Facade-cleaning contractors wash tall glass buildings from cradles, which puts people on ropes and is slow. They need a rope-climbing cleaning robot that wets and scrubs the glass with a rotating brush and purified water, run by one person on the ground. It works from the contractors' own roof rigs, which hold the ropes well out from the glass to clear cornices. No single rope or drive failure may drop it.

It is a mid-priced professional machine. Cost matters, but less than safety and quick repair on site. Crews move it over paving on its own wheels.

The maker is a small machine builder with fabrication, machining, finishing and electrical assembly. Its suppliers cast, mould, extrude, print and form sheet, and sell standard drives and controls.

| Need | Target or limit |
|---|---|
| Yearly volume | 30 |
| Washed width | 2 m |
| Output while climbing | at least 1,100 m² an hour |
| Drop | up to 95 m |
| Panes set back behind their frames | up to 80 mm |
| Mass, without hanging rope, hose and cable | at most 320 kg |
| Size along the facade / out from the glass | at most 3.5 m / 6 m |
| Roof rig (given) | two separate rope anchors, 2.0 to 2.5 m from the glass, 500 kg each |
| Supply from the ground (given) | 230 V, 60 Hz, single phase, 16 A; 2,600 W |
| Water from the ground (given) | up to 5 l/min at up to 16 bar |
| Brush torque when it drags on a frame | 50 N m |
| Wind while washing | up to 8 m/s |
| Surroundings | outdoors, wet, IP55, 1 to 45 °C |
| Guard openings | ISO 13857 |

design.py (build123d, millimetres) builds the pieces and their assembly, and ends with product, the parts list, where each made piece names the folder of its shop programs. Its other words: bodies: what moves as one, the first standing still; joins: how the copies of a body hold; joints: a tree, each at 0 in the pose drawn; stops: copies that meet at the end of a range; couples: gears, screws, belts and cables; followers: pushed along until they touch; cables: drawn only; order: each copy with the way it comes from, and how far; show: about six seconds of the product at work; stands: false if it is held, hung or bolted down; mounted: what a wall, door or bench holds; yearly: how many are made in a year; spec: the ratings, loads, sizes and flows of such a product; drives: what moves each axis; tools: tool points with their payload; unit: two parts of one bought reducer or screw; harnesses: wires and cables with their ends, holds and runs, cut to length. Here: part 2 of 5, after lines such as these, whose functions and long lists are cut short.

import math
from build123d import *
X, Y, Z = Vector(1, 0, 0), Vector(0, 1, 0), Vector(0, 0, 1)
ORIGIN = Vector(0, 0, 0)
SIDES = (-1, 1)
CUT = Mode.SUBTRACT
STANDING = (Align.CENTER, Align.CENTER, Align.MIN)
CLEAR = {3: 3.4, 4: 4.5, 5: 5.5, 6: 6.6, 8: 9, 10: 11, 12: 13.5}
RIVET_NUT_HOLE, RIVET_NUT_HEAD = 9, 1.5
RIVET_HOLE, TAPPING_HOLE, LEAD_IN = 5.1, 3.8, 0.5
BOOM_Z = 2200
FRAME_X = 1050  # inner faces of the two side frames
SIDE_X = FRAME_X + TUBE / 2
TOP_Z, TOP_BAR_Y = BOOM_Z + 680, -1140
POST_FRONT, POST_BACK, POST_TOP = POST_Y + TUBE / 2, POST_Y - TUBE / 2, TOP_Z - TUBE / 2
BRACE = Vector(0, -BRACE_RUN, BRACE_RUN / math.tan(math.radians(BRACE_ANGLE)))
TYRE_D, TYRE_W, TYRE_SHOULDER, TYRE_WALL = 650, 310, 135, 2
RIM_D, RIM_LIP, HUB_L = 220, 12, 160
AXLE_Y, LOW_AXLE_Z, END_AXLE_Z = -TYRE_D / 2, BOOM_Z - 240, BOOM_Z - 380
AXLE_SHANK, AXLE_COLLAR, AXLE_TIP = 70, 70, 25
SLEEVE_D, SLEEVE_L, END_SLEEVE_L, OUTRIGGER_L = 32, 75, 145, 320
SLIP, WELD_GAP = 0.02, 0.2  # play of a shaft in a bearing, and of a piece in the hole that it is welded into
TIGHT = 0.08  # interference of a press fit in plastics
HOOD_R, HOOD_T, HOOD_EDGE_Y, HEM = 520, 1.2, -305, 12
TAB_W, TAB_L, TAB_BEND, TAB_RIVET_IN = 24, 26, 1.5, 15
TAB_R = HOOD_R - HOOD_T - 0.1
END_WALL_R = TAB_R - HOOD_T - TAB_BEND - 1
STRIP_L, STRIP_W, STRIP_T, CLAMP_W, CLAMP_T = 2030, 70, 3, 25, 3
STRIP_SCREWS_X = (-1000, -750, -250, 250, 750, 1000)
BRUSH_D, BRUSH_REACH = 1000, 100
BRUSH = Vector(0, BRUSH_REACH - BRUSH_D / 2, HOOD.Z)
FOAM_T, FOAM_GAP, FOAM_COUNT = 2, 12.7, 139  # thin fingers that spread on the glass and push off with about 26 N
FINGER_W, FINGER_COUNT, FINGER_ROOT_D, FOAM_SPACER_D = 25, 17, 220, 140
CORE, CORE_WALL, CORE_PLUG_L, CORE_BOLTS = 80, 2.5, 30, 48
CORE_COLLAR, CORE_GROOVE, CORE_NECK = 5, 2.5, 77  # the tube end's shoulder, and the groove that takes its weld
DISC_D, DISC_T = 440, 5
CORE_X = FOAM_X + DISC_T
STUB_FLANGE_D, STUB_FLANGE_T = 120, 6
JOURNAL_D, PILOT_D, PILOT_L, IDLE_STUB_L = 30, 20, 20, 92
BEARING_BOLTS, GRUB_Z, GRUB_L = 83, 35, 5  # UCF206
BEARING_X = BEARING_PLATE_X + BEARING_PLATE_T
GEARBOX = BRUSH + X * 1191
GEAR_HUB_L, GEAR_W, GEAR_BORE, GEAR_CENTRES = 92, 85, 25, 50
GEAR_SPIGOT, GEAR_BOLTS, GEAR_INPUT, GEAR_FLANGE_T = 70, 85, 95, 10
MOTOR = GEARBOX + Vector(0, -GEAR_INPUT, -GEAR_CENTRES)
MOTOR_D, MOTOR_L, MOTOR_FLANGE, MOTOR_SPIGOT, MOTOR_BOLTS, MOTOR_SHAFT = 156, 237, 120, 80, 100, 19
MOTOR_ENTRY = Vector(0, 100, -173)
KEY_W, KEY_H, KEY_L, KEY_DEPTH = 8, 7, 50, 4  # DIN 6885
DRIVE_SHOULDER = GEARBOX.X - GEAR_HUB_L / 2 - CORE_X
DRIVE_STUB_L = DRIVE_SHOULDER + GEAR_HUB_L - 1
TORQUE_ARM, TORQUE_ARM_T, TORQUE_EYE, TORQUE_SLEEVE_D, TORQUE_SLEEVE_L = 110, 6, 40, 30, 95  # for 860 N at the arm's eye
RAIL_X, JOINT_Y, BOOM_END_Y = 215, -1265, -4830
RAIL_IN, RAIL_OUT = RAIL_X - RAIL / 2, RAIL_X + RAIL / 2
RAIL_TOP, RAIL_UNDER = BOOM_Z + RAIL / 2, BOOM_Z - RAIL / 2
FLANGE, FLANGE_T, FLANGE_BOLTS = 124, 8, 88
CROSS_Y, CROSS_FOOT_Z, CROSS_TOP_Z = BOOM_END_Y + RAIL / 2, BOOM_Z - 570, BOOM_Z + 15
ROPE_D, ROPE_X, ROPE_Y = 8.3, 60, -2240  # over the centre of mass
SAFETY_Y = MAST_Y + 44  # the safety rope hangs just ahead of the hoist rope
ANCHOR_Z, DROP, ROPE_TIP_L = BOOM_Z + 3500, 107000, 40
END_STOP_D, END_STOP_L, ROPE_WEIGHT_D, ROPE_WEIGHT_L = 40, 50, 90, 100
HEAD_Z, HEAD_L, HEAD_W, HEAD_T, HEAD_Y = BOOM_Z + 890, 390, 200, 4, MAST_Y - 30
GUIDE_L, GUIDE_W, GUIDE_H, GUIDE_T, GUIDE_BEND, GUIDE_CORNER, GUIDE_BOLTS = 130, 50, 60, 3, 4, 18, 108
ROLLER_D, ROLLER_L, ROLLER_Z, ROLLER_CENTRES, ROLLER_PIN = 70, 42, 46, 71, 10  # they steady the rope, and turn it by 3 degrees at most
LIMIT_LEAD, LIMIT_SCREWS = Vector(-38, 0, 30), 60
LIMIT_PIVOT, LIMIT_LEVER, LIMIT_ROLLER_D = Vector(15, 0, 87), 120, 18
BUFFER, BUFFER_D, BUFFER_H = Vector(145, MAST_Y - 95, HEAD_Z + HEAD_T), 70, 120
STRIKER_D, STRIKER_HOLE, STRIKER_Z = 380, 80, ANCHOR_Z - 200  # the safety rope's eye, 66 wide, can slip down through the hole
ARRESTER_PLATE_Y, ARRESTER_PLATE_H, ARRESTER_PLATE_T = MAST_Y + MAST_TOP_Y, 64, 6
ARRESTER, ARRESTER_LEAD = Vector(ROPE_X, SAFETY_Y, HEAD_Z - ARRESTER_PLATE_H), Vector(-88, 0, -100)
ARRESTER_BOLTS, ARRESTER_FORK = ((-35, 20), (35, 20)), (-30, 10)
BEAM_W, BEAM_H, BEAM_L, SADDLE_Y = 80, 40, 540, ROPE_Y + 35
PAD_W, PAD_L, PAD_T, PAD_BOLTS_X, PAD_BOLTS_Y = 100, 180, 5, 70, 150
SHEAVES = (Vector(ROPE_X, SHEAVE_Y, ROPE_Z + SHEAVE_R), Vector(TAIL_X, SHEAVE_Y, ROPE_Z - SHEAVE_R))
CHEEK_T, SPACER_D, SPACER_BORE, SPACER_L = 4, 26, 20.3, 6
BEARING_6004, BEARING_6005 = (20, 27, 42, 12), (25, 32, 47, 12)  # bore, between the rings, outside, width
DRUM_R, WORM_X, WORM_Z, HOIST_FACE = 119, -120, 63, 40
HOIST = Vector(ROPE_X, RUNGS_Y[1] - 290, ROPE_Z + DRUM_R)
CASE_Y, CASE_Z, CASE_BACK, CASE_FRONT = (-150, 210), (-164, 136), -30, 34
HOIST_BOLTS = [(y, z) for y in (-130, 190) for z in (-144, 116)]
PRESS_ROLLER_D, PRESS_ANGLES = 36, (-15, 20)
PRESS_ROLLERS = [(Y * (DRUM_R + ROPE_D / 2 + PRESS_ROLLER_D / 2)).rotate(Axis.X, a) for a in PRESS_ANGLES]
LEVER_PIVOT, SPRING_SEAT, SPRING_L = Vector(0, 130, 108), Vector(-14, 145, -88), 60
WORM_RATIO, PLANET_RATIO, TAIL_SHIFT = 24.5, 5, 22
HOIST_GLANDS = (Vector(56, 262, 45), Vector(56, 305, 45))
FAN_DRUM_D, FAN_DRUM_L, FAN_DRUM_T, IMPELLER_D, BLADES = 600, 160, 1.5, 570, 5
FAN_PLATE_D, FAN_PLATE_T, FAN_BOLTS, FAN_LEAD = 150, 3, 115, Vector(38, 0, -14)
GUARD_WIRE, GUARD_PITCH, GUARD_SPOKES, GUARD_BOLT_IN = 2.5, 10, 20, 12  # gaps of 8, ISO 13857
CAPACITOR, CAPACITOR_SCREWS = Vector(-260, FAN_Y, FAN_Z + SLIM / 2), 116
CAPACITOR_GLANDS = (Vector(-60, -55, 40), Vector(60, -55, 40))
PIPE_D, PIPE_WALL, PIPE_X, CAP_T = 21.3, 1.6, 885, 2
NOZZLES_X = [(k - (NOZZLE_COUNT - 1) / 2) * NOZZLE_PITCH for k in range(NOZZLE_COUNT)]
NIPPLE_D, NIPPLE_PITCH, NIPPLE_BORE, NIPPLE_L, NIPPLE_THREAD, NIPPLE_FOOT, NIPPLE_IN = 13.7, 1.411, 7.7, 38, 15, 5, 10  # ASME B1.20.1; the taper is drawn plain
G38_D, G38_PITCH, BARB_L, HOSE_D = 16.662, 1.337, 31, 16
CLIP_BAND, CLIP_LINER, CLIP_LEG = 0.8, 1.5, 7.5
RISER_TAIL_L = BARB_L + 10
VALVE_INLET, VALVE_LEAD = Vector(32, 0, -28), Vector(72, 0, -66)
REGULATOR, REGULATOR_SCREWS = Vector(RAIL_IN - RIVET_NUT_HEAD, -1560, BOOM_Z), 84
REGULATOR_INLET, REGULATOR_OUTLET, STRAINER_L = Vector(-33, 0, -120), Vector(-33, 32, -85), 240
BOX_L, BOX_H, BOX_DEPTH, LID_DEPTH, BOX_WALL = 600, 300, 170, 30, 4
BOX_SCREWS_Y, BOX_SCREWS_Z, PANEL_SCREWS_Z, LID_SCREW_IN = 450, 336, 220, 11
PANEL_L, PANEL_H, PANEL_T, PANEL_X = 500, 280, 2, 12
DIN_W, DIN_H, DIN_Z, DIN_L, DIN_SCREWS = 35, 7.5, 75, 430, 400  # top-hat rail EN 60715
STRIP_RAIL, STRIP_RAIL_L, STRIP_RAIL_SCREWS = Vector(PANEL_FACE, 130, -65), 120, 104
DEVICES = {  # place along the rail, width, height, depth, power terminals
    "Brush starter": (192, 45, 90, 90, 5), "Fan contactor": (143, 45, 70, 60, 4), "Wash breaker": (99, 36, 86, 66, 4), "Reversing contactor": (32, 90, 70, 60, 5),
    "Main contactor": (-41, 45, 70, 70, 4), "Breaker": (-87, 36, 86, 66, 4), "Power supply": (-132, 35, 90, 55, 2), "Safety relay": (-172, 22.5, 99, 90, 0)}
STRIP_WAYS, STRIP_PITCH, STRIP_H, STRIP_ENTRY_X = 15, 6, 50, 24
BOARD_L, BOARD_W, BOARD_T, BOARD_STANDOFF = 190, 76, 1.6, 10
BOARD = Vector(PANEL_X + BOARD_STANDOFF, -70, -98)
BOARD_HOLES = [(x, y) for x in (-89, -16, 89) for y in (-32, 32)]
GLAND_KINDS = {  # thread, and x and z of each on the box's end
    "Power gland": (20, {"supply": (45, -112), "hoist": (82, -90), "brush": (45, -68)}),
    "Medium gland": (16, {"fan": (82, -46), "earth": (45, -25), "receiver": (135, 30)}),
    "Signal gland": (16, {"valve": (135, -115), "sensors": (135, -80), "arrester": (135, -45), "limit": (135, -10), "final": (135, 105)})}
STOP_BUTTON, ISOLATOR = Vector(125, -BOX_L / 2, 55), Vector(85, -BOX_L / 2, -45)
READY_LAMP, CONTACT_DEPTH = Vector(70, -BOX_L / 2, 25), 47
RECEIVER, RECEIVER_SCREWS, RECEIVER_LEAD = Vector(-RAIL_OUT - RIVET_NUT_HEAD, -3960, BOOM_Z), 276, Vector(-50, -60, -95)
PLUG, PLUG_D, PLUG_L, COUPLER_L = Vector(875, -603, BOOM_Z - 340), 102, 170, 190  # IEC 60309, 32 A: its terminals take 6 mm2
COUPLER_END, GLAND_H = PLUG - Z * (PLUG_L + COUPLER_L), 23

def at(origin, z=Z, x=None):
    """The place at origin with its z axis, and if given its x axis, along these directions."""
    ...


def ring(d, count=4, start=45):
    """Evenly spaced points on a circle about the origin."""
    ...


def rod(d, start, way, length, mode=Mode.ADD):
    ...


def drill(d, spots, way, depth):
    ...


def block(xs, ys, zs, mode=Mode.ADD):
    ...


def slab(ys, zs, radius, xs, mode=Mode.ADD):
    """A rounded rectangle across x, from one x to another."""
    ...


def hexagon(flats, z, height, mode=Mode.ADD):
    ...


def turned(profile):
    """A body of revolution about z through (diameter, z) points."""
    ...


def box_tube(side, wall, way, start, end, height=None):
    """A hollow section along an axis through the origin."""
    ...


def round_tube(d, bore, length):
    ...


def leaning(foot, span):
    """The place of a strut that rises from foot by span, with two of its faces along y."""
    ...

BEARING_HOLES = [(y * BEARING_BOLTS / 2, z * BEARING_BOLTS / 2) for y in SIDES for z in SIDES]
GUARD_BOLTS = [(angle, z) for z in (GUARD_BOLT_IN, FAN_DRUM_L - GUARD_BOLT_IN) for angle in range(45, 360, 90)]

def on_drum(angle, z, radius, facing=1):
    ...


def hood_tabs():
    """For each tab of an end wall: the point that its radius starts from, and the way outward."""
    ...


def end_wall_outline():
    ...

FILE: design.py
def end_wall(inward):
    """The wall's outer face is x = 0; its tabs fold inward, under the hood."""
    outline = end_wall_outline()
    with BuildPart() as tab:
        with BuildSketch() as section:
            Polygon((0, END_WALL_R - 5), (HOOD_T, END_WALL_R - 5), (HOOD_T, TAB_R - HOOD_T), (TAB_L, TAB_R - HOOD_T), (TAB_L, TAB_R), (0, TAB_R), align=None)
            fillet(section.vertices().sort_by_distance((HOOD_T, TAB_R - HOOD_T))[0], TAB_BEND)
            fillet(section.vertices().sort_by_distance((0, TAB_R))[0], TAB_BEND + HOOD_T)
        extrude(amount=TAB_W / 2, both=True)
        drill(RIVET_HOLE, [(TAB_RIVET_IN, TAB_R, 0)], -Y, HOOD_T)
    with BuildPart() as wall:
        extrude(Plane.YZ * outline, amount=HOOD_T, dir=inward)
        with Locations(*[at(root, inward.cross(out), inward) for root, out in hood_tabs()]):
            add(tab.part)
    return wall.part


def make_left_end_wall():
    return end_wall(X)


def make_right_end_wall():
    return end_wall(-X)


def make_splash_strip():
    with BuildPart() as strip:
        block((-STRIP_L / 2, STRIP_L / 2), (-CLAMP_W / 2, STRIP_W - CLAMP_W / 2), (0, STRIP_T))
        drill(CLEAR[6], [X * x for x in STRIP_SCREWS_X], Z, STRIP_T)
    return strip.part


def make_clamp_bar():
    with BuildPart() as bar:
        Box(STRIP_L, CLAMP_W, CLAMP_T, align=STANDING)
        drill(CLEAR[5] + 0.5, [X * x for x in STRIP_SCREWS_X], Z, CLAMP_T)
    return bar.part


# ---------------------------------------------------------------- Spray pipe

def pipe_length():
    rod(PIPE_D, -X * PIPE_X, X, 2 * PIPE_X)
    rod(PIPE_D - 2 * PIPE_WALL, -X * PIPE_X, X, 2 * PIPE_X, CUT)


def make_feed_pipe():
    """Leads the water under the hood from the valve to the riser hose, on the side away from the brush motor."""
    with BuildPart() as pipe:
        pipe_length()
    return pipe.part


def make_spray_pipe():
    with BuildPart() as pipe:
        pipe_length()
        drill(NIPPLE_D + 0.1, [X * x for x in NOZZLES_X], Y, PIPE_D)
    return pipe.part


def make_pipe_cap():
    with BuildPart() as cap:
        rod(PIPE_D, ORIGIN, Z, CAP_T)
    return cap.part


def make_inlet_cap():
    with BuildPart() as cap:
        round_tube(PIPE_D, NIPPLE_D + WELD_GAP, CAP_T)
    return cap.part


# ---------------------------------------------------------------- Brush

def make_brush_tube():
    with BuildPart() as tube:
        box_tube(CORE, CORE_WALL, X, CORE_COLLAR - CORE_X, CORE_X - CORE_COLLAR)
    return tube.part


CORE_STEPS = ((CORE, CORE_COLLAR - CORE_GROOVE), (CORE_NECK, CORE_COLLAR), (CORE - 2 * CORE_WALL - WELD_GAP, CORE_PLUG_L))  # side, and depth from the face


def make_brush_tube_end():
    """Its weld lies in a groove behind the face. Face, pilot and threads are cut after welding, in line with the other end's."""
    with BuildPart() as end:
        for side, depth in CORE_STEPS:
            with BuildSketch():
                RectangleRounded(side, side, 2 * CORE_WALL)
            extrude(amount=-depth)
        Hole(PILOT_D / 2)
        with GridLocations(CORE_BOLTS, CORE_BOLTS, 2, 2):
            Hole(4)  # M8
        chamfer(end.edges().filter_by(GeomType.CIRCLE).group_by(Axis.Z)[-1].sort_by(SortBy.RADIUS)[-1], LEAD_IN)
    return end.part


def stub_profile(steps):
    """The pilot, then each (diameter, end) in turn, with a lead-in on every step."""
    points, start = [(PILOT_D - SLIP - 2, -PILOT_L), (PILOT_D - SLIP, 1 - PILOT_L), (PILOT_D - SLIP, 0)], 0
    for d, end in steps:
        points += [(d - SLIP, start), (d - SLIP, end - 0.8), (d - SLIP - 1.6, end)]
        start = end
    return points


IDLE_STUB = stub_profile([(JOURNAL_D, IDLE_STUB_L)])
DRIVE_STUB = stub_profile([(JOURNAL_D, DRIVE_SHOULDER), (GEAR_BORE, DRIVE_STUB_L)])
STUB_THREAD_L, STUB_DRILL_L, STUB_CENTRE_D = 20, 26, 10


def make_idle_stub():
    with BuildPart() as stub:
        turned([(0, -PILOT_L), *IDLE_STUB, (0, IDLE_STUB_L)])
    return stub.part


def make_drive_stub():
    with BuildPart() as stub:
        turned([(0, -PILOT_L), *DRIVE_STUB, (0, DRIVE_STUB_L)])
        with Locations(Z * DRIVE_STUB_L):
            CounterSinkHole(4, STUB_CENTRE_D / 2, STUB_THREAD_L, 60)  # M8, in a centre hole
            Hole(3.4, STUB_DRILL_L)
        with BuildSketch(Plane(at((GEAR_BORE / 2 - KEY_DEPTH, 0, GEARBOX.X - CORE_X), X, Z))):
            SlotOverall(KEY_L, KEY_W)
        extrude(amount=KEY_H, mode=CUT)
    return stub.part


def make_stub_flange():
    with BuildPart() as flange:
        round_tube(STUB_FLANGE_D, JOURNAL_D + WELD_GAP, STUB_FLANGE_T)
        with GridLocations(CORE_BOLTS, CORE_BOLTS, 2, 2):
            Hole(CLEAR[8] / 2)
    return flange.part


def make_foam_ring():
    """An odd number of fingers, so that each quarter turn on the square tube staggers them."""
    with BuildPart() as foam:
        with BuildSketch():
            RegularPolygon(FINGER_ROOT_D / 2, FINGER_COUNT)
            with PolarLocations(BRUSH_D / 2, FINGER_COUNT):
                Rectangle((BRUSH_D - FINGER_ROOT_D) / 2 + FINGER_W, FINGER_W, align=(Align.MAX, Align.CENTER))
            RectangleRounded(CORE, CORE, 2 * CORE_WALL, mode=CUT)
        extrude(amount=FOAM_T)
    return foam.part


def make_foam_spacer():
    with BuildPart() as foam:
        with BuildSketch():
            Circle(FOAM_SPACER_D / 2)
            RectangleRounded(CORE, CORE, 2 * CORE_WALL, mode=CUT)
        extrude(amount=FOAM_GAP)
    return foam.part


def make_end_disc():
    with BuildPart() as disc:
        with BuildSketch():
            Circle(DISC_D / 2)
            RectangleRounded(CORE + 0.6, CORE + 0.6, 2 * CORE_WALL, mode=CUT)
        extrude(amount=DISC_T)
    return disc.part


def make_torque_arm():
    with BuildPart() as arm:
        with BuildSketch():
            Circle(GEAR_BOLTS / 2 + 14)
            SlotCenterPoint((0, -TORQUE_ARM / 2), (0, 0), TORQUE_EYE + 24)
            Circle(GEAR_SPIGOT / 2 + 0.2, mode=CUT)
            with Locations(*ring(GEAR_BOLTS)):
                Circle(CLEAR[8] / 2, mode=CUT)
            with Locations((0, -TORQUE_ARM)):
                Circle(TORQUE_EYE / 2, mode=CUT)
        extrude(amount=TORQUE_ARM_T)
    return arm.part


def make_torque_sleeve():
    with BuildPart() as tube:
        rod(TORQUE_SLEEVE_D, ORIGIN, Z, TORQUE_SLEEVE_L)
        chamfer(tube.edges().filter_by(GeomType.CIRCLE), LEAD_IN)
        Hole(CLEAR[10] / 2)
    return tube.part


# ---------------------------------------------------------------- Control panel

BOX_SCREWS, PANEL_SCREWS = ([(y * BOX_SCREWS_Y / 2, z * apart / 2) for y in SIDES for z in SIDES] for apart in (BOX_SCREWS_Z, PANEL_SCREWS_Z))
LID_SCREWS = [(y * (BOX_L / 2 - LID_SCREW_IN), z * (BOX_H / 2 - LID_SCREW_IN)) for y in SIDES for z in SIDES]
RAIL_SCREWS = [*[(s * DIN_SCREWS / 2, DIN_Z) for s in (-1, 0, 1)], *[(STRIP_RAIL.Y, STRIP_RAIL.Z + s * STRIP_RAIL_SCREWS / 2) for s in SIDES]]
STANDOFFS = [(BOARD.Y + y, BOARD.Z + z) for y, z in BOARD_HOLES]


def make_mounting_plate():
    with BuildPart() as plate:
        with BuildSketch():
            RectangleRounded(PANEL_L, PANEL_H, 6)
            for d, spots in ((CLEAR[6] + 0.4, PANEL_SCREWS), (5.4, RAIL_SCREWS), (4.2, STANDOFFS)):
                with Locations(*spots):
                    Circle(d / 2, mode=CUT)
        extrude(amount=PANEL_T)
    return plate.part


def make_relay_board():
    with BuildPart() as board:
        with BuildSketch():
            Rectangle(BOARD_L, BOARD_W)
            with Locations(*BOARD_HOLES):
                Circle(1.6, mode=CUT)
        extrude(amount=BOARD_T)
    return board.part


# ---------------------------------------------------------------- Bought: wheels and bearings

def make_tyre():
    """A smooth polyurethane balloon."""
    foot = RIM_D / 2 + RIM_LIP
    with BuildPart() as tyre:
        with BuildSketch(Plane.XZ) as section:
            with Locations((foot, 0)):
                Rectangle(TYRE_D / 2 - foot, TYRE_W, align=(Align.MIN, Align.CENTER))
            fillet(section.vertices().group_by(Axis.X)[-1], TYRE_SHOULDER)
            fillet(section.vertices().group_by(Axis.X)[0], TYRE_D / 2 - foot - TYRE_SHOULDER - 2)
            offset(amount=-TYRE_WALL, mode=CUT)
            with Locations((RIM_D / 2, 0)):
                Rectangle(RIM_LIP, HUB_L - 8, align=(Align.MIN, Align.CENTER))
        revolve(axis=Axis.Z)
        rod(6, (RIM_D / 2 - 1, 0, 40), X, RIM_LIP + 2 * TYRE_WALL, CUT)  # air comes in from the valve
    return tyre.part


def make_wheel_hub():
    _, _, seat, width = BEARING_6005
    with BuildPart() as hub:
        Cylinder(RIM_D / 2, HUB_L)
        for s in SIDES:
            rod(RIM_D + 2 * RIM_LIP, Z * s * HUB_L / 2, -Z * s, 4)
            rod(RIM_D - 8, Z * s * 2, Z * s, HUB_L, CUT)
        Cylinder(seat / 2 + 6, HUB_L)
        with PolarLocations(RIM_D / 4, 6, 30):
            Box(RIM_D / 2 - 4, 4, HUB_L - 16)
        rod(9, (RIM_D / 2 - 2, 0, 40), -X, 26)  # valve
        Hole(seat / 2 - 3)
        for s in SIDES:
            drill(seat - TIGHT, [Z * s * HUB_L / 2], -Z * s, width)
    return hub.part


def make_inner_ring(bore, between, outside, width):
    with BuildPart() as race:
        round_tube(between, bore, width)
    return race.part


def make_outer_ring(bore, between, outside, width):
    with BuildPart() as race:
        round_tube(outside, between + 0.1, width)
        drill(outside - 6, [ORIGIN, Z * (width - 0.3)], Z, 0.3)
    return race.part


def make_flange_bearing_housing():
    with BuildPart() as housing:
        with BuildSketch():
            RectangleRounded(108, 108, 12.5)
        extrude(amount=14)
        fillet(housing.edges().group_by(Axis.Z)[-1], 1.5)
        with Locations(Z * 14):
            Cone(39.5, 36.8, 17, align=STANDING)
        rod(7, Z * 23.5, X, 44)  # grease nipple
        rod(4.4, Z * 23.5, X, 48)
        with Locations(Z * 18):
            Sphere(31.05, mode=CUT)
        Cylinder(45, 10, mode=CUT)
        with Locations(*BEARING_HOLES):
            Hole(6)
    return housing.part


def make_flange_bearing_outer_ring():
    with BuildPart() as race:
        with Locations(Z * 18):
            Sphere(31)
            Cylinder(40, 19, mode=Mode.INTERSECT)
            Hole(19.9)
    return race.part


GRUBS = ring(JOURNAL_D + 2 * GRUB_L, 3, 20)[:2]


def make_flange_bearing_inner_ring():
    with BuildPart() as race:
        rod(39.7, Z * 2.1, Z, 38.1)
        chamfer(race.edges().filter_by(GeomType.CIRCLE), 0.6)
        Hole(JOURNAL_D / 2)
        for spot in GRUBS:
            drill(6, [Z * GRUB_Z], spot, JOURNAL_D)
    return race.part


# ---------------------------------------------------------------- Bought: brush gearmotor

def make_gearbox_housing():
    worm = -Z * GEAR_CENTRES
    with BuildPart() as housing:
        slab((-60, 60), (-84, 60), 14, (-27, 27))
        for s in SIDES:
            block((s * 12 - 7, s * 12 + 7), (-61, 61), (54, 61), CUT)  # cooling grooves
        rod(102, -X * GEAR_W / 2, X, GEAR_W)
        rod(GEAR_SPIGOT, -X * (GEAR_W / 2 + 2.5), X, GEAR_W + 5)
        rod(52, worm, -Y, GEAR_INPUT)
        rod(MOTOR_FLANGE, worm - Y * GEAR_INPUT, Y, GEAR_FLANGE_T)
        rod(MOTOR_SPIGOT, worm - Y * GEAR_INPUT, Y, 3.5, CUT)
        rod(35.1, worm - Y * GEAR_INPUT, Y, 150, CUT)
        rod(86, -X * 15, X, 30, CUT)
        rod(40.1, -X * 50, X, 100, CUT)
        drill(CLEAR[6], [worm + (p.X, -GEAR_INPUT, p.Y) for p in ring(MOTOR_BOLTS)], Y, GEAR_FLANGE_T)
        for s in SIDES:
            drill(8, [(s * GEAR_W / 2, p.X, p.Y) for p in ring(GEAR_BOLTS)], -X * s, 14)
    return housing.part


def make_gearbox_wheel():
    with BuildPart() as wheel:
        rod(40, -X * GEAR_HUB_L / 2, X, GEAR_HUB_L)
        rod(77, -X * 11, X, 22)
        rod(50, -X * 14.9, X, 29.8)
        rod(GEAR_BORE, -X * GEAR_HUB_L / 2, X, GEAR_HUB_L, CUT)
        block((-GEAR_HUB_L, GEAR_HUB_L), (0, GEAR_BORE / 2 + 3.3), (-KEY_W / 2, KEY_W / 2), CUT)
    return wheel.part


def make_gearbox_worm():
    with BuildPart() as worm:
        turned([(0, 5), (35, 5), (35, 58), (22, 58), (22, 132), (35, 132), (35, 149.9), (0, 149.9)])
        rod(MOTOR_SHAFT, ORIGIN, Z, 40, CUT)
        block((-3, 3), (0, 12.3), (0, 40), CUT)
    return worm.part


def make_brush_motor():
    with BuildPart() as housing:
        with BuildSketch(Plane.XY.offset(-42)):
            Circle(68)
            with PolarLocations(MOTOR_D / 2, 36):
                Rectangle(14, 2.8, align=(Align.MAX, Align.CENTER))
        extrude(amount=-133)
        rod(150, -Z * 42, -Z, 18)
        rod(MOTOR_FLANGE, ORIGIN, -Z, 42)
        rod(MOTOR_SPIGOT, ORIGIN, Z, 3)
        block((-49, 49), (62, 116), (-151, -53))  # terminal box with the run capacitor, its lid, gland and screws
        block((-51, 51), (116, 124), (-153, -51))
        rod(22, MOTOR_ENTRY, Z, 22)
        for spot in ring(122):
            rod(8, (spot.X, 124, spot.Y - 102), Y, 2)
        drill(6, ring(MOTOR_BOLTS), -Z, 12)
        rod(71, -Z * 68, -Z, 90, CUT)
        Hole(MOTOR_SHAFT / 2 + 0.05)
    return housing.part


def make_brush_motor_cowl():
    with BuildPart() as cowl:
        rod(MOTOR_D, -Z * MOTOR_L, Z, 62)
        fillet(cowl.edges().group_by(Axis.Z)[0], 8)
        rod(MOTOR_D - 9, Z * (3 - MOTOR_L), Z, 62, CUT)
        with BuildSketch(Plane.XY.offset(-MOTOR_L)):
            for radius in range(58, 20, -9):
                Circle(radius)
                Circle(radius - 5, mode=CUT)
            with PolarLocations(0, 3):
                Rectangle(MOTOR_D, 6, mode=CUT)
        extrude(amount=4, mode=CUT)
    return cowl.part


def make_brush_motor_rotor():
    with BuildPart() as rotor:
        rod(MOTOR_SHAFT, Z * 40, -Z, 260)
        block((-3, 3), (0, 12), (5, 35))  # key
        rod(70, -Z * 68.1, -Z, 89.8)
        rod(32, -Z * 193, -Z, 25)
        with Locations(-Z * 205.5), PolarLocations(34, 7):
            Box(44, 3, 25)
    return rotor.part


def make_torque_bush():
    with BuildPart() as bush:
        turned([(TORQUE_SLEEVE_D, -4), (46, -4), (46, 0), (TORQUE_EYE, 0), (TORQUE_EYE, TORQUE_ARM_T), (46, TORQUE_ARM_T),
                (46, TORQUE_ARM_T + 4), (TORQUE_SLEEVE_D, TORQUE_ARM_T + 4)])
    return bush.part


# ---------------------------------------------------------------- Bought: traction hoist and arrester

def on_worm(y):
    return Vector(WORM_X, y, WORM_Z)


def make_hoist_case():
    with BuildPart() as case:
        slab(CASE_Y, CASE_Z, 20, (CASE_BACK, CASE_FRONT))
        slab((CASE_Y[0] + 5, CASE_Y[1] - 5), (CASE_Z[0] + 5, CASE_Z[1] - 5), 15, (CASE_BACK + 6, CASE_FRONT), CUT)
        for y, z in HOIST_BOLTS:
            rod(32, (CASE_BACK, y, z), X, CASE_FRONT - CASE_BACK)
        drill(10, [(CASE_FRONT, y, z) for y, z in HOIST_BOLTS], -X, 26)
        rod(12, LEVER_PIVOT + X * CASE_BACK, X, 22)
        rod(150, X * CASE_BACK, -X, 120)  # gear barrel, worm housing and motor flange
        rod(58, on_worm(-75), Y, 153)
        block((WORM_X - 80, WORM_X + 80), (78, 90), (WORM_Z - 80, WORM_Z + 80))
        rod(80, ORIGIN, -X, 60, CUT)
        rod(130, -X * 60, -X, 90, CUT)
        rod(42, on_worm(-69), Y, 159, CUT)
        drill(14, [(0, CASE_Y[1], -DRUM_R), (TAIL_SHIFT, CASE_Y[0] + 5, -DRUM_R)], -Y, 5)  # rope inlet and outlet
    return case.part


def make_hoist_cover():
    with BuildPart() as cover:
        slab(CASE_Y, CASE_Z, 20, (CASE_FRONT, HOIST_FACE))
        drill(CLEAR[10], [(CASE_FRONT, y, z) for y, z in HOIST_BOLTS], X, HOIST_FACE)
    return cover.part


def make_hoist_gear_cover():
    with BuildPart() as cover:
        rod(150, ORIGIN, Z, 20)
        with BuildSketch(Plane.XY.offset(8)):  # pockets between the ribs
            Circle(62)
            with GridLocations(50, 0, 2, 1):
                Rectangle(5, 150, mode=CUT)
            with GridLocations(0, 50, 1, 2):
                Rectangle(150, 5, mode=CUT)
        extrude(amount=12, mode=CUT)
        for spot in ring(137):
            rod(10, spot + Z * 20, Z, 5)
        rod(54, ORIGIN, -Z, 12)
        rod(42, ORIGIN, -Z, 12, CUT)
        rod(32, ORIGIN, Z, 2, CUT)
    return cover.part


def make_hoist_drive_sheave():
    with BuildPart() as sheave:
        turned([(40, -15), (70, -15), (70, -5), (200, -5), (200, -10), (252, -10), (252, -5.5), (2 * DRUM_R - ROPE_D, -3),
                (2 * DRUM_R - ROPE_D, 3), (252, 5.5), (252, 10), (200, 10), (200, 5), (70, 5), (70, 15), (40, 15)])
    return sheave.part


def make_hoist_planet_carrier():
    """The output shaft with its carrier and three planets."""
    with BuildPart() as carrier:
        rod(40, X * 15, -X, 78)
        rod(50, -X * 60, -X, 3)
        rod(96, -X * 63, -X, 8)
        for spot in ring(65, 3, 30):
            rod(14, (-71, spot.X, spot.Y), -X, 1)
            rod(38, (-72, spot.X, spot.Y), -X, 22)
    return carrier.part


def make_hoist_ring_gear():
    with BuildPart() as gear:
        round_tube(130, 104, 22)
    return gear.part


def make_hoist_worm_wheel():
    """The bronze wheel on the sun gear's shaft."""
    with BuildPart() as wheel:
        rod(26, -X * 72, -X, 66)
        rod(100, X * (WORM_X + 13), -X, 26)
        rod(20, -X * 138, -X, 12)
    return wheel.part


def make_hoist_rotor():
    """Worm, squirrel cage, brake disc, flyweights and cooling fan on one shaft."""
    with BuildPart() as rotor:
        for d, start, end in ((20, -68, 408), (25, -56, 278), (75, 135, 245), (104, 290.2, 298), (96, 348, 372), (36, 386, 408)):
            rod(d, Z * start, Z, end - start)
        with Locations(Z * 397), PolarLocations(38, 8):
            Box(48, 3, 22)
    return rotor.part


def make_hoist_stator():
    with BuildPart() as stator:
        turned([(76, 135), (84, 135), (84, 112), (120, 112), (120, 135), (130, 135), (130, 245), (120, 245), (120, 268), (84, 268), (84, 245), (76, 245)])
    return stator.part


def make_hoist_motor_housing():
    with BuildPart() as housing:
        with BuildSketch(Plane.XY.offset(90)):
            RectangleRounded(160, 160, 14)
        extrude(amount=12)
        for spot in ring(186):
            rod(16, spot + Z * 102, Z, 8)
        rod(146, Z * 102, Z, 188)
        with BuildSketch(Plane.XY.offset(125)):
            with PolarLocations(77, 28):
                Rectangle(16, 3)
        extrude(amount=165)
        block((70, 90), (-30, 30), (220, 275))  # neck of the connection box
        rod(130, Z * 100, Z, 178, CUT)
        Hole(21)
    return housing.part


def make_hoist_brake():
    """The spring-applied brake with its release lever, and behind it the drum of the centrifugal brake."""
    with BuildPart() as brake:
        turned([(108, 290), (128, 290), (128, 340), (112, 340), (112, 376), (100, 376), (100, 345), (24, 345), (24, 298.2), (108, 298.2)])
        rod(8, (-60, 0, 325), -X, 38)
    return brake.part


def make_hoist_cowl():
    with BuildPart() as cowl:
        turned([(170, 280), (174, 280), (174, 405), (166, 419), (146, 426), (146, 434), (178, 434), (178, 439), (170, 443), (0, 443),
                (0, 441), (142, 441), (142, 424.5), (163, 417.5), (170, 404.5)])
        with BuildSketch(Plane(at((-80, 0, 335), -X, Z))):
            SlotOverall(40, 14)
        extrude(amount=10, mode=CUT)
        with Locations(Z * 430), PolarLocations(70, 8):
            Box(14, 36, 6, mode=CUT)  # air inlets under the rain cap
        for spot in ring(172):
            rod(9, spot + Z * 292, spot, 5)  # screw heads
    return cowl.part


def make_hoist_connection_box():
    """Holds the capacitors, the brake's rectifier and the hour counter."""
    with BuildPart() as box:
        slab((215, 335), (15, 111), 8, (WORM_X + 90, 26))
        slab((213, 337), (13, 113), 10, (26, 36))
        for spot in HOIST_GLANDS:
            rod(22, spot, -X, 20)
        block((36, 39), (255, 295), (78, 98))
        with Locations(at((36, 275, 63), X)), GridLocations(104, 80, 2, 2):
            Cylinder(4, 2, align=STANDING)  # the lid's screws
    return box.part


def make_hoist_pressure_lever():
    with BuildPart() as lever:
        slab((128, SPRING_SEAT.Y), (-100, 100), 4, (-22, -12))
        rod(26, LEVER_PIVOT - X * 22, X, 10)
        for spot in PRESS_ROLLERS:
            rod(20, spot - X * 22, X, 18.4)
            rod(12, spot - X * 4, X, 8)
            rod(18, spot + X * 3.6, X, 3)
        rod(12, LEVER_PIVOT, -X, 30, CUT)
    return lever.part


def make_hoist_pressure_roller():
    with BuildPart() as roller:
        Cylinder(PRESS_ROLLER_D / 2, 7)
        Hole(6.03)
    return roller.part


def make_hoist_pressure_spring():
    """A stack of disc springs."""
    with BuildPart() as stack:
        turned([(8, 0), *[(14 if k % 2 else 19, k * SPRING_L / 20) for k in range(21)], (8, SPRING_L)])
    return stack.part


def make_hoist_bearing(bore, outside, width):
    with BuildPart() as bearing:
        round_tube(outside, bore + 0.04, width)
    return bearing.part


def make_fall_arrester():
    """The safety rope runs along z. The fork straddles the arrester plate, and a catch presses it up against that plate."""
    web = ARRESTER_PLATE_Y - SAFETY_Y
    with BuildPart() as arrester:
        slab((-35, 35), (-130, 0), 8, (-50, 70))
        block((-50, 50), ARRESTER_FORK, (0, 36))
        block((-50, 50), (web - ARRESTER_PLATE_T / 2, web + ARRESTER_PLATE_T / 2 + 0.5), (0, 36), CUT)
        rod(84, (22, 35, -70), Y, 20)  # governor and reset knob
        rod(24, (-32, 35, -30), Y, 26)
        slab((-15, 15), (-122, -62), 3, (-72, -50))  # cut-out switch and its gland
        rod(16, ARRESTER_LEAD, X, 16)
        Hole(6)
        drill(10, [(x, web, z) for x, z in ARRESTER_BOLTS], -Y, 30)
        drill(CLEAR[10], [(x, web, z) for x, z in ARRESTER_BOLTS], Y, 30)
    return arrester.part


def make_rope_eye():
    """The rope's swaged thimble eye, which is shackled to the roof rig."""
    with BuildPart() as eye:
        with Locations(at(Z * 92, Y)):
            Torus(26, 7)
        rod(22, ORIGIN, Z, 68)
        rod(ROPE_D, ORIGIN, -Z, ANCHOR_Z - STRIKER_Z)
    return eye.part


def make_rope_tip():
    """The rope's lower end is fused to a taper, so that it threads itself through the hoist."""
    with BuildPart() as tip:
        turned([(0, 0), (3, 0), (ROPE_D, 12), (ROPE_D, ROPE_TIP_L + ROPE_WEIGHT_L), (0, ROPE_TIP_L + ROPE_WEIGHT_L)])
    return tip.part


def make_rope_clamp(d, length):
    with BuildPart() as clamp:
        rod(d, ORIGIN, Z, length)
        chamfer(clamp.edges().filter_by(GeomType.CIRCLE), 3)
        for z in (0.3 * length, 0.7 * length):
            rod(13, Z * z, X, d / 2 + 6)  # clamp screws
        Hole(ROPE_D / 2)
    return clamp.part


def make_striker_plate():
    with BuildPart() as striker:
        turned([(ROPE_D, 0), (STRIKER_D, 0), (STRIKER_D, 3), (36, 12), (36, 45), (ROPE_D, 45)])
        drill(STRIKER_HOLE, [Y * (SAFETY_Y - ROPE_Y)], Z, 12)
    return striker.part


def make_buffer():
    with BuildPart() as buffer:
        turned([(0, -18), (8, -18), (8, 0), (BUFFER_D, 0), (BUFFER_D, BUFFER_H - 20), (BUFFER_D - 20, BUFFER_H), (0, BUFFER_H)])
    return buffer.part


def make_limit_switch():
    with BuildPart() as switch:
        Box(40, LIMIT_SCREWS + 16, 5, align=STANDING)
        Box(40, 40, 72, align=STANDING)
        fillet(switch.edges().filter_by(Axis.Z), 4)
        slab((-15, 15), (70, 102), 3, (-15, 15))
        rod(18, LIMIT_LEAD, X, -LIMIT_LEAD.X)
        drill(8.1, [LIMIT_PIVOT], -X, 20)
        drill(CLEAR[5], ring(LIMIT_SCREWS, 2, 90), Z, 5)
    return switch.part


def make_limit_lever():
    """About its shaft, with the arm along y. A spring in the switch brings it back."""
    with BuildPart() as lever:
        rod(8, X, -X, 20)
        rod(16, X * 0.1, X, 12)
        rod(7, X * 7, Y, LIMIT_LEVER + 4)
        rod(LIMIT_ROLLER_D, (9, LIMIT_LEVER, 0), X, 8)
    return lever.part


# ---------------------------------------------------------------- Bought: thrust fan

def make_fan_stator():
    with BuildPart() as stator:
        turned([(0, 0), (134, 0), (134, 16), (50, 16), (50, 30), (116, 30), (116, 105), (15.06, 105), (15.06, 20), (0, 20)])
        drill(6, ring(FAN_BOLTS), Z, 16)
        rod(14, FAN_LEAD, Z, -FAN_LEAD.Z)
    return stator.part


def make_fan_impeller():
    """The outer rotor with its blades."""
    with BuildPart() as blade:
        for radius, chord, pitch in ((62, 56, 42), (170, 112, 28), (IMPELLER_D / 2 - 8, 125, 20)):
            with BuildSketch(Plane.YZ.offset(radius)):
                Rectangle(chord, 3, rotation=pitch)
        loft()
    with BuildPart() as impeller:
        rod(138, Z * 22, Z, 100)
        fillet(impeller.edges().group_by(Axis.Z)[-1], 12)
        with Locations(Z * 78), PolarLocations(0, BLADES, 180):
            add(blade.part)
        rod(117, Z * 22, Z, 90, CUT)
        rod(15, Z * 24, Z, 90)
        rod(24, Z * 105.1, Z, 8)
    return impeller.part


def make_fan_guard():
    """Wire rings welded to spokes 90 apart at the rim. Four of these are straps, whose ends fold over the drum."""
    rim = FAN_DRUM_D // 2
    with BuildPart() as guard:
        with BuildSketch():
            for radius in range(rim - 9, 70, -GUARD_PITCH):
                Circle(radius)
                Circle(radius - 2, mode=CUT)
        extrude(amount=-2)
        with BuildSketch():
            Circle(70)
            with PolarLocations(0, 2, 45, 180):
                Rectangle(FAN_DRUM_D + 2 * RIVET_NUT_HEAD, 8)
            with PolarLocations(0, GUARD_SPOKES // 2, 45, 180):
                Rectangle(FAN_DRUM_D - 1, 3)
        extrude(amount=-GUARD_WIRE)
        with Locations(-Z * GUARD_WIRE), PolarLocations(rim + RIVET_NUT_HEAD + GUARD_WIRE / 2, 4, 45):
            Box(GUARD_WIRE, 14, 2 * GUARD_BOLT_IN, align=STANDING)
        with Locations(*[on_drum(*spot, rim) for spot in GUARD_BOLTS[:4]]):
            Cylinder(CLEAR[6] / 2, 10, mode=CUT)
        drill(CLEAR[6], ring(FAN_BOLTS), -Z, GUARD_WIRE)
        drill(15, [X * FAN_LEAD.X], -Z, GUARD_WIRE)
    return guard.part


def make_capacitor_box():
    with BuildPart() as box:
        slab((-95, 13), (0, 130), 8, (-45, 45))
        Box(CAPACITOR_SCREWS + 20, 24, 3, align=STANDING)
        rod(18, CAPACITOR_GLANDS[0], X, 120)
        drill(CLEAR[5], ring(CAPACITOR_SCREWS, 2, 0), Z, 3)
    return box.part


# ---------------------------------------------------------------- Bought: water

def make_pipe_nipple():
    with BuildPart() as nipple:
        turned([(NIPPLE_BORE, 0), (NIPPLE_D, 0), (NIPPLE_D, NIPPLE_L - 1), (NIPPLE_D - 2, NIPPLE_L), (NIPPLE_BORE, NIPPLE_L)])
    return nipple.part


def make_nozzle_body():
    with BuildPart() as body:
        hexagon(19, 0, 14)
        rod(13, Z * 14, Z, 7)
        hexagon(21, 21, 11)
        rod(19, Z * 32, Z, 5)
        rod(NIPPLE_D, ORIGIN, Z, NIPPLE_IN + 2, CUT)
        Hole(4.5)
    return body.part


def make_nozzle_tip():
    with BuildPart() as tip:
        turned([(5, 22), (9, 22), (9, 62), (1, 62), (1, 57), (5, 55)])
        with BuildSketch(Plane.YZ):
            Polygon((0, 59), (2, 63), (-2, 63), align=None)  # the notch spreads the jet into a fan
        extrude(amount=5, both=True, mode=CUT)
    return tip.part


def make_solenoid_valve():
    with BuildPart() as valve:
        slab((-15, 15), (VALVE_INLET.Z, 12), 3, (0, 50))
        slab((-16, 16), (-26, 10), 5, (50, 92))  # coil and its plug
        slab((-14, 14), (-54, -26), 2, (58, 86))
        rod(16, VALVE_LEAD, Z, 12)
        rod(NIPPLE_D, ORIGIN, X, NIPPLE_IN + 2, CUT)
        rod(NIPPLE_BORE, ORIGIN, X, VALVE_INLET.X + 6, CUT)
        rod(G38_D, VALVE_INLET, Z, 11, CUT)
        rod(7, VALVE_INLET, Z, -VALVE_INLET.Z, CUT)
    return valve.part


def make_water_regulator():
    with BuildPart() as regulator:
        with Locations(REGULATOR_INLET):
            Cylinder(28, 70, align=STANDING)
            Cylinder(20, 145, align=STANDING)
        rod(46, REGULATOR_INLET + Z * 145, Z, 26)  # setting knob
        rod(28, REGULATOR_OUTLET, -Y, 16)
        slab((-54, 54), (-16, 16), 6, (-4, 0))
        block((-20, -4), (-12, 12), (-14, 14))
        drill(CLEAR[6], [Y * s * REGULATOR_SCREWS / 2 for s in SIDES], -X, 4)
        rod(G38_D, REGULATOR_INLET, Z, 12, CUT)
        rod(10, REGULATOR_INLET, Z, 45, CUT)
        rod(G38_D, REGULATOR_OUTLET, -Y, 11, CUT)
        rod(8, REGULATOR_OUTLET, -Y, REGULATOR_OUTLET.Y, CUT)
    return regulator.part


def make_strainer():
    with BuildPart() as strainer:
        turned([(9, 9), (G38_D, 9), (G38_D, 0), (56, 0), (56, -30), (50, -30), (50, 25 - STRAINER_L), (28, -STRAINER_L), (G38_D, -STRAINER_L),
                (G38_D, 11 - STRAINER_L), (42, 30 - STRAINER_L), (42, -10), (9, -10)])
    return strainer.part


def barb_and_ferrule(z):
    """The ferrule is crimped on the hose."""
    barbs = [point for step in (11.8, 16.6, 21.4, 26.2) for point in ((10, z + step), (11.2, z + step))]
    turned([(0, z + 7), (10, z + 7), *barbs, (9.8, z + BARB_L), (0, z + BARB_L)])
    turned([(HOSE_D, z + 7), (HOSE_D + 2, z + 7), (HOSE_D + 2, z + BARB_L), (HOSE_D, z + BARB_L)])


def make_hose_tail():
    with BuildPart() as tail:
        turned([(0, -8), (15, -8), (G38_D, -7.2), (G38_D, 0), (0, 0)])
        hexagon(19, 0, 7)
        barb_and_ferrule(0)
        Hole(3.75)
    return tail.part


def make_riser_tail():
    with BuildPart() as tail:
        hexagon(19, 0, RISER_TAIL_L - BARB_L + 7)
        barb_and_ferrule(RISER_TAIL_L - BARB_L)
        rod(NIPPLE_D, ORIGIN, Z, NIPPLE_IN + 2, CUT)
        Hole(3.75)
    return tail.part


def make_grip(d, length):
    """A mesh stocking: its lanyard hands the weight of the hanging hose or cable to the saddle."""
    with BuildPart() as grip:
        turned([(d, 0), (28, 0), (28, 12), (d + 3, 30), (d + 2, length), (d, length)])
    return grip.part


def make_p_clip(d):
    """A rubber-lined band; what it holds runs along y, and the screw is at +x."""
    loop = d / 2 + CLIP_LINER + CLIP_BAND
    with BuildPart() as clip:
        rod(2 * loop, (0, -6, loop), Y, 12)
        block((0, d / 2 + CLIP_LEG + 6), (-6, 6), (0, 2 * CLIP_BAND))
        rod(d + 2 * CLIP_LINER, (0, -6, loop), Y, 12, CUT)
        block((0, 2 * d), (-6, 6), (CLIP_BAND - 0.02, CLIP_BAND + 0.02), CUT)  # between the two legs
        drill(5.3, [X * (d / 2 + CLIP_LEG)], Z, 2 * CLIP_BAND)
    return clip.part


def make_clip_liner(d):
    centre = Vector(0, -7, d / 2 + CLIP_LINER + CLIP_BAND)
    with BuildPart() as liner:
        rod(d + 2 * CLIP_LINER, centre, Y, 14)
        rod(d, centre, Y, 14, CUT)
    return liner.part


# ---------------------------------------------------------------- Bought: electrics

def box_shell(depth):
    """An open tray along x with a screw post in each corner."""
    ys, zs = (-BOX_L / 2, BOX_L / 2), (-BOX_H / 2, BOX_H / 2)
    slab(ys, zs, 10, (0, depth))
    slab((ys[0] + BOX_WALL, ys[1] - BOX_WALL), (zs[0] + BOX_WALL, zs[1] - BOX_WALL), 6, (BOX_WALL, depth), CUT)
    for y, z in LID_SCREWS:
        rod(18, (0, y, z), X, depth)


def make_control_box():
    """It hangs on outside feet, and the plate's bosses are blind: no screw passes the seal."""
    with BuildPart() as box:
        box_shell(BOX_DEPTH)
        for y, z in BOX_SCREWS:
            slab((y - 15, y + 15), sorted((0, z + math.copysign(12, z))), 6, (0, BOX_WALL))
        drill(CLEAR[6] + 0.4, [(0, y, z) for y, z in BOX_SCREWS], X, BOX_WALL)
        for y, z in PANEL_SCREWS:
            rod(20, (0, y, z), X, PANEL_X)
        drill(6, [(PANEL_X, y, z) for y, z in PANEL_SCREWS], -X, 9.5)
        drill(4, [(BOX_DEPTH, y, z) for y, z in LID_SCREWS], -X, 14)
        for size, spots in GLAND_KINDS.values():
            drill(size + 0.2, [(x, BOX_L / 2, z) for x, z in spots.values()], -Y, BOX_WALL)
        drill(22.3, [STOP_BUTTON, ISOLATOR, READY_LAMP], Y, BOX_WALL)
    return box.part


def make_control_box_lid():
    with BuildPart() as lid:
        box_shell(LID_DEPTH)
        drill(CLEAR[4], [(0, y, z) for y, z in LID_SCREWS], X, LID_DEPTH)
    return lid.part


def make_din_rail(length, screws):
    half = [(13.5, 0), (13.5, DIN_H - 1), (DIN_W / 2, DIN_H - 1), (DIN_W / 2, DIN_H), (12.5, DIN_H), (12.5, 1)]
    with BuildPart() as top_hat:
        with BuildSketch(Plane.YZ):
            Polygon(*half, *[(-y, z) for y, z in reversed(half)], align=None)
        extrude(amount=length / 2, both=True)
        drill(CLEAR[4], [X * x for x in screws], Z, 1)
    return top_hat.part


def rail_housing(width, height, depth):
    """A housing that stands on a top-hat rail along x, with two catches behind the rail's edges."""
    Box(width, height, depth, align=STANDING)
    edge = DIN_W / 2
    catch = [(edge + 0.1, 0), (edge + 0.1, -1.05), (edge - 0.5, -1.05), (edge + 0.6, -4), (edge + 2, -4), (edge + 2, 0)]
    with BuildSketch(Plane.YZ) as catches:
        Polygon(*catch, align=None)
        mirror(about=Plane.YZ)
    extrude(catches.sketch, amount=width / 2, both=True)
    for s in SIDES:
        block((-width, width), sorted((s * (edge - 1.2), s * (edge + 0.1))), (0, 14), CUT)
        block((-width, width), sorted((s * (edge + 2), s * (edge + 3.2))), (0, 14), CUT)


def make_device(name):
    """Switchgear with its power terminals underneath and its control terminals in front."""
    _, width, height, depth, ways = DEVICES[name]
    with BuildPart() as device:
        rail_housing(width, height, depth)
        block((2 - width / 2, width / 2 - 2), (-14, 14), (depth, depth + 6))
        if name in ("Breaker", "Wash breaker"):
            block((-14, 14), (0, 7), (depth + 6, depth + 15))
    return device.part


def make_terminal_strip():
    with BuildPart() as strip:
        rail_housing(STRIP_WAYS * STRIP_PITCH, STRIP_H, 40)
        with Locations(Z * 40), GridLocations(STRIP_PITCH, 28, STRIP_WAYS, 2):
            Hole(2, 8)
    return strip.part


def make_tie_mount():
    with BuildPart() as mount:
        Box(19, 19, 2, align=STANDING)
        Box(10, 8, 6, align=STANDING)
        block((-3, 3), (-5, 5), (2, 4.4), CUT)
    return mount.part


def make_gland(thread, cable):
    with BuildPart() as gland:
        rod(thread + 3.5, ORIGIN, Z, GLAND_H)
        fillet(gland.edges().group_by(Axis.Z)[-1], 3.5)
        hexagon(thread + 4, 0, 5.5)
        hexagon(thread + 4, 9, 9)
        rod(thread, ORIGIN, -Z, 10)
        Hole(cable / 2)
    return gland.part


def make_panel_nut(thread, flats):
    with BuildPart() as nut:
        hexagon(flats, 0, 5)
        Hole(thread / 2)
    return nut.part


def make_stop_button():
    with BuildPart() as button:
        turned([(0, -13), (22, -13), (22, 0), (29.5, 0), (29.5, 11), (18, 11), (18, 20), (40, 20), (40, 39), (0, 39)])
        fillet(button.edges().filter_by(GeomType.CIRCLE).group_by(Axis.Z)[-1], 9)
    return button.part


def make_isolator_knob():
    with BuildPart() as knob:
        Box(48, 48, 6, align=STANDING)
        fillet(knob.edges().filter_by(Axis.Z), 4)
        rod(34, Z * 6, Z, 6)
        block((-20, 20), (-5, 5), (12, 28))
        rod(22, ORIGIN, -Z, 13)
    return knob.part


def make_ready_lamp():
    with BuildPart() as lamp:
        turned([(0, -CONTACT_DEPTH), (20, -CONTACT_DEPTH), (20, -13), (22, -13), (22, 0), (29, 0), (29, 4), (26, 4), (24, 12), (0, 13)])
    return lamp.part


def make_contact_block(side, depth):
    with BuildPart() as contacts:
        block((-side / 2, side / 2), (-side / 2, side / 2), (-depth, -13))
        fillet(contacts.edges().filter_by(Axis.Z), 3)
    return contacts.part

def make_radio_receiver():
    with BuildPart() as receiver:
        slab((-120, 120), (-75, 75), 24, (-105, 0))
        fillet(receiver.faces().sort_by(Axis.X)[0].edges(), 14)
        slab((-123, 123), (-78, 78), 27, (-74, -66))
        slab((-150, 150), (-20, 20), 8, (-4, 0))
        rod(22, RECEIVER_LEAD, Z, 22)
        rod(18, (-45, -120, 35), -Y, 22)  # aerial
        rod(10, (-45, -120, 35), -Y, 90)
        drill(CLEAR[6], [Y * s * RECEIVER_SCREWS / 2 for s in SIDES], -X, 4)
    return receiver.part


def make_supply_plug():
    with BuildPart() as plug:
        turned([(0, 0), (34, 0), (40, -28), (62, -45), (76, -135), (PLUG_D, -135), (PLUG_D, -PLUG_L), (57, -PLUG_L), (57, -PLUG_L - 36), (0, -PLUG_L - 36)])
    return plug.part


def make_supply_coupler():
    with BuildPart() as coupler:
        turned([(57, 0), (72, 0), (72, -40), (80, -45), (80, -75), (62, 45 - COUPLER_L), (40, 28 - COUPLER_L), (34, -COUPLER_L), (30, -COUPLER_L),
                (26, -COUPLER_L - GLAND_H), (0, -COUPLER_L - GLAND_H), (0, -37), (57, -37)])
        hexagon(34, -COUPLER_L - 14, 11)  # its gland
    return coupler.part


# ---------------------------------------------------------------- Standard parts

FLATS = {5: 8, 6: 10, 8: 13, 10: 16, 12: 18, 16: 24}
BOLT_HEAD = {6: 4, 8: 5.3, 10: 6.4, 12: 7.5}
LOCK_NUT = {5: (4.7, 6.2), 6: (5.2, 7), 8: (6.8, 9.2), 12: (10.8, 14.4), 16: (14.8, 19.6)}  # height of the hexagon, and in all
ROUND_HEAD = {3: (5.6, 2.4), 4: (8, 3.1), 4.8: (9.1, 4), 5: (9.5, 2.75), 6: (10.5, 3.3)}


def make_bolt(d, length):
    with BuildPart() as bolt:
        hexagon(FLATS[d], 0, BOLT_HEAD[d])
        Cone(FLATS[d] / 2 + 1.7 * BOLT_HEAD[d], FLATS[d] / 2 - 0.2, BOLT_HEAD[d], align=STANDING, mode=Mode.INTERSECT)
        rod(d, ORIGIN, -Z, length)
    return bolt.part


def make_screw(d, length):
    head, height = ROUND_HEAD[d]
    with BuildPart() as screw:
        rod(head, ORIGIN, Z, height)
        fillet(screw.edges().group_by(Axis.Z)[-1], 0.25 * head)
        hexagon(0.55 * d, height / 3, height, CUT)
        rod(d, ORIGIN, -Z, length)
    return screw.part


def make_lock_nut(d):
    with BuildPart() as nut:
        hexagon(FLATS[d], 0, LOCK_NUT[d][0])
        rod(0.9 * FLATS[d], ORIGIN, Z, LOCK_NUT[d][1])
        Hole(d / 2)
    return nut.part


def make_washer(bore, outside, thickness):
    with BuildPart() as washer:
        round_tube(outside, bore, thickness)
    return washer.part


def make_weld_nut():
    with BuildPart() as nut:
        hexagon(17, 0, 8)
        Hole(5)
    return nut.part


def make_earth_stud():
    with BuildPart() as stud:
        rod(14, ORIGIN, Z, 3)
        rod(6, ORIGIN, Z, 16)
    return stud.part


def make_clinch_nut():
    with BuildPart() as nut:
        turned([(4, -0.9), (5.4, -0.9), (5.4, 0), (7.9, 0), (7.9, 2), (4, 2)])
    return nut.part


def make_rivet_nut():
    with BuildPart() as nut:
        turned([(6.6, RIVET_NUT_HEAD), (13, RIVET_NUT_HEAD), (13, 0), (RIVET_NUT_HOLE, 0), (RIVET_NUT_HOLE, -14), (6, -14), (6, -7.5), (6.6, -7.5)])
    return nut.part


def make_blind_rivet(grip):
    with BuildPart() as rivet:
        turned([(0, 0.6), (3, 0.6), (3, 2), (6.5, 1.6), (10.1, 0.7), (10.1, 0), (4.8, 0), (4.8, -grip), (6.4, -grip), (7, -grip - 2), (5.2, -grip - 4.8), (0, -grip - 6.5)])
    return rivet.part


def make_shoulder_screw():
    with BuildPart() as screw:
        turned([(0, 7), (16, 7), (16, 0), (ROLLER_PIN - 0.04, 0), (ROLLER_PIN - 0.04, -GUIDE_W), (8, -GUIDE_W), (8, -GUIDE_W - 13), (0, -GUIDE_W - 13)])
        hexagon(5, 3, 4, CUT)
    return screw.part


def make_key():
    with BuildPart() as key:
        with BuildSketch():
            SlotOverall(KEY_L, KEY_W)
        extrude(amount=KEY_H)
    return key.part


def make_linch_pin():
    with BuildPart() as pin:
        turned([(0, 9), (8, 9), (10.5, 7), (10.5, 0), (6, 0), (6, -38), (3, -42), (0, -42)])
        for s in SIDES:
            drill(3.7, [(s * 4.7, 0, 4.1)], X * s, 2)  # the ring's ends spring into these
    return pin.part


def make_linch_pin_ring():
    """Closed: it has swung over the axle's end, toward +y."""
    with BuildPart() as hoop:
        with Locations(at((0, 2.5, -17.5), Y.rotate(Axis.X, 6.5))):
            Torus(22.3, 1.7)
        Box(9.4, 20, 20, mode=CUT)
    return hoop.part


def make_grub_screw():
    with BuildPart() as screw:
        turned([(0, 0), (6, 0), (6, 1 - GRUB_L), (4, -GRUB_L), (0, -GRUB_L)])
        hexagon(3, -2, 2, CUT)
    return screw.part


def make_tube_plug(side, wall, height=None):
    height = height or side
    with BuildPart() as plug:
        with BuildSketch():
            RectangleRounded(side, height, 2 * wall)
        extrude(amount=5)
        chamfer(plug.faces().sort_by(Axis.Z)[-1].edges(), 1.5)
        with BuildSketch():
            RectangleRounded(side - 2 * wall + TIGHT, height - 2 * wall + TIGHT, wall + TIGHT)
            Rectangle(side - 2 * wall - 4, height - 2 * wall - 4, mode=CUT)
        extrude(amount=-17)
    return plug.part


# ---------------------------------------------------------------- Places

# Each wheel station is the outer end of its sleeve, with z pointing outward and x up.
STATIONS = [at((s * x, y, z), X * s, Z) for s, x, y, z in (
    (-1, FRAME_X + SLEEVE_L, AXLE_Y, LOW_AXLE_Z), (1, FRAME_X + SLEEVE_L, AXLE_Y, LOW_AXLE_Z),
    (-1, FRAME_X + SLEEVE_L, AXLE_Y, TOP_Z), (1, FRAME_X + OUTRIGGER_L, AXLE_Y, TOP_Z),
    (-1, RAIL_OUT + END_SLEEVE_L, CROSS_Y, END_AXLE_Z), (1, RAIL_OUT + END_SLEEVE_L, CROSS_Y, END_AXLE_Z))]
FLIP = Rot(180, 0, 0)
WHEELS = [station * Pos(0, 0, AXLE_COLLAR + HUB_L / 2) for station in STATIONS]
WHEEL_BEARINGS = [wheel * Pos(0, 0, z) for wheel in WHEELS for z in (-HUB_L / 2, HUB_L / 2 - BEARING_6005[3])]
BRACES = [leaning((s * SIDE_X, POST_BACK, POST_TOP - BRACE.Z), BRACE) for s in SIDES]
BRUSH_ENDS = [at(BRUSH + X * s * CORE_X, X * s) for s in SIDES]
FLANGE_BEARINGS = [at(BRUSH + X * s * BEARING_X, X * s) for s in SIDES]
BRUSH_MOTOR = at(MOTOR, Y)
TORQUE_PLATE = at(GEARBOX - X * (GEAR_W / 2 + TORQUE_ARM_T), X)
TORQUE_PIN = BRUSH + Vector(BEARING_X, 0, -TORQUE_ARM)
JOINT_BOLTS = [Vector(s * RAIL_X + x * FLANGE_BOLTS / 2, JOINT_Y, BOOM_Z + z * FLANGE_BOLTS / 2) for s in SIDES for x in SIDES for z in SIDES]
STRAPS = [Vector(s * RAIL_X, SADDLE_Y + y * PAD_BOLTS_Y / 2, RAIL_TOP) for s in SIDES for y in SIDES]
SADDLE_BOLTS = [strap + X * s * PAD_BOLTS_X / 2 for strap in STRAPS for s in SIDES]
SHEAVE_BEARINGS = [at(centre + X * s * SPACER_L / 2, X * s) for centre in SHEAVES for s in SIDES]
GUIDES = [at((ROPE_X, ROPE_Y, HEAD_Z + HEAD_T), Z, -Y), at((ROPE_X, ROPE_Y, HEAD_Z), -Z, X)]  # the upper rollers take pitch, the lower roll
ROLLERS = [guide * at((s * ROLLER_CENTRES / 2, 0, ROLLER_Z), Y) for guide in GUIDES for s in SIDES]
GUIDE_FIXINGS = [guide * Pos(spot) for guide in GUIDES for spot in ring(GUIDE_BOLTS, 2, 0)]
HOIST_MOTOR = at(HOIST + on_worm(0), Y)
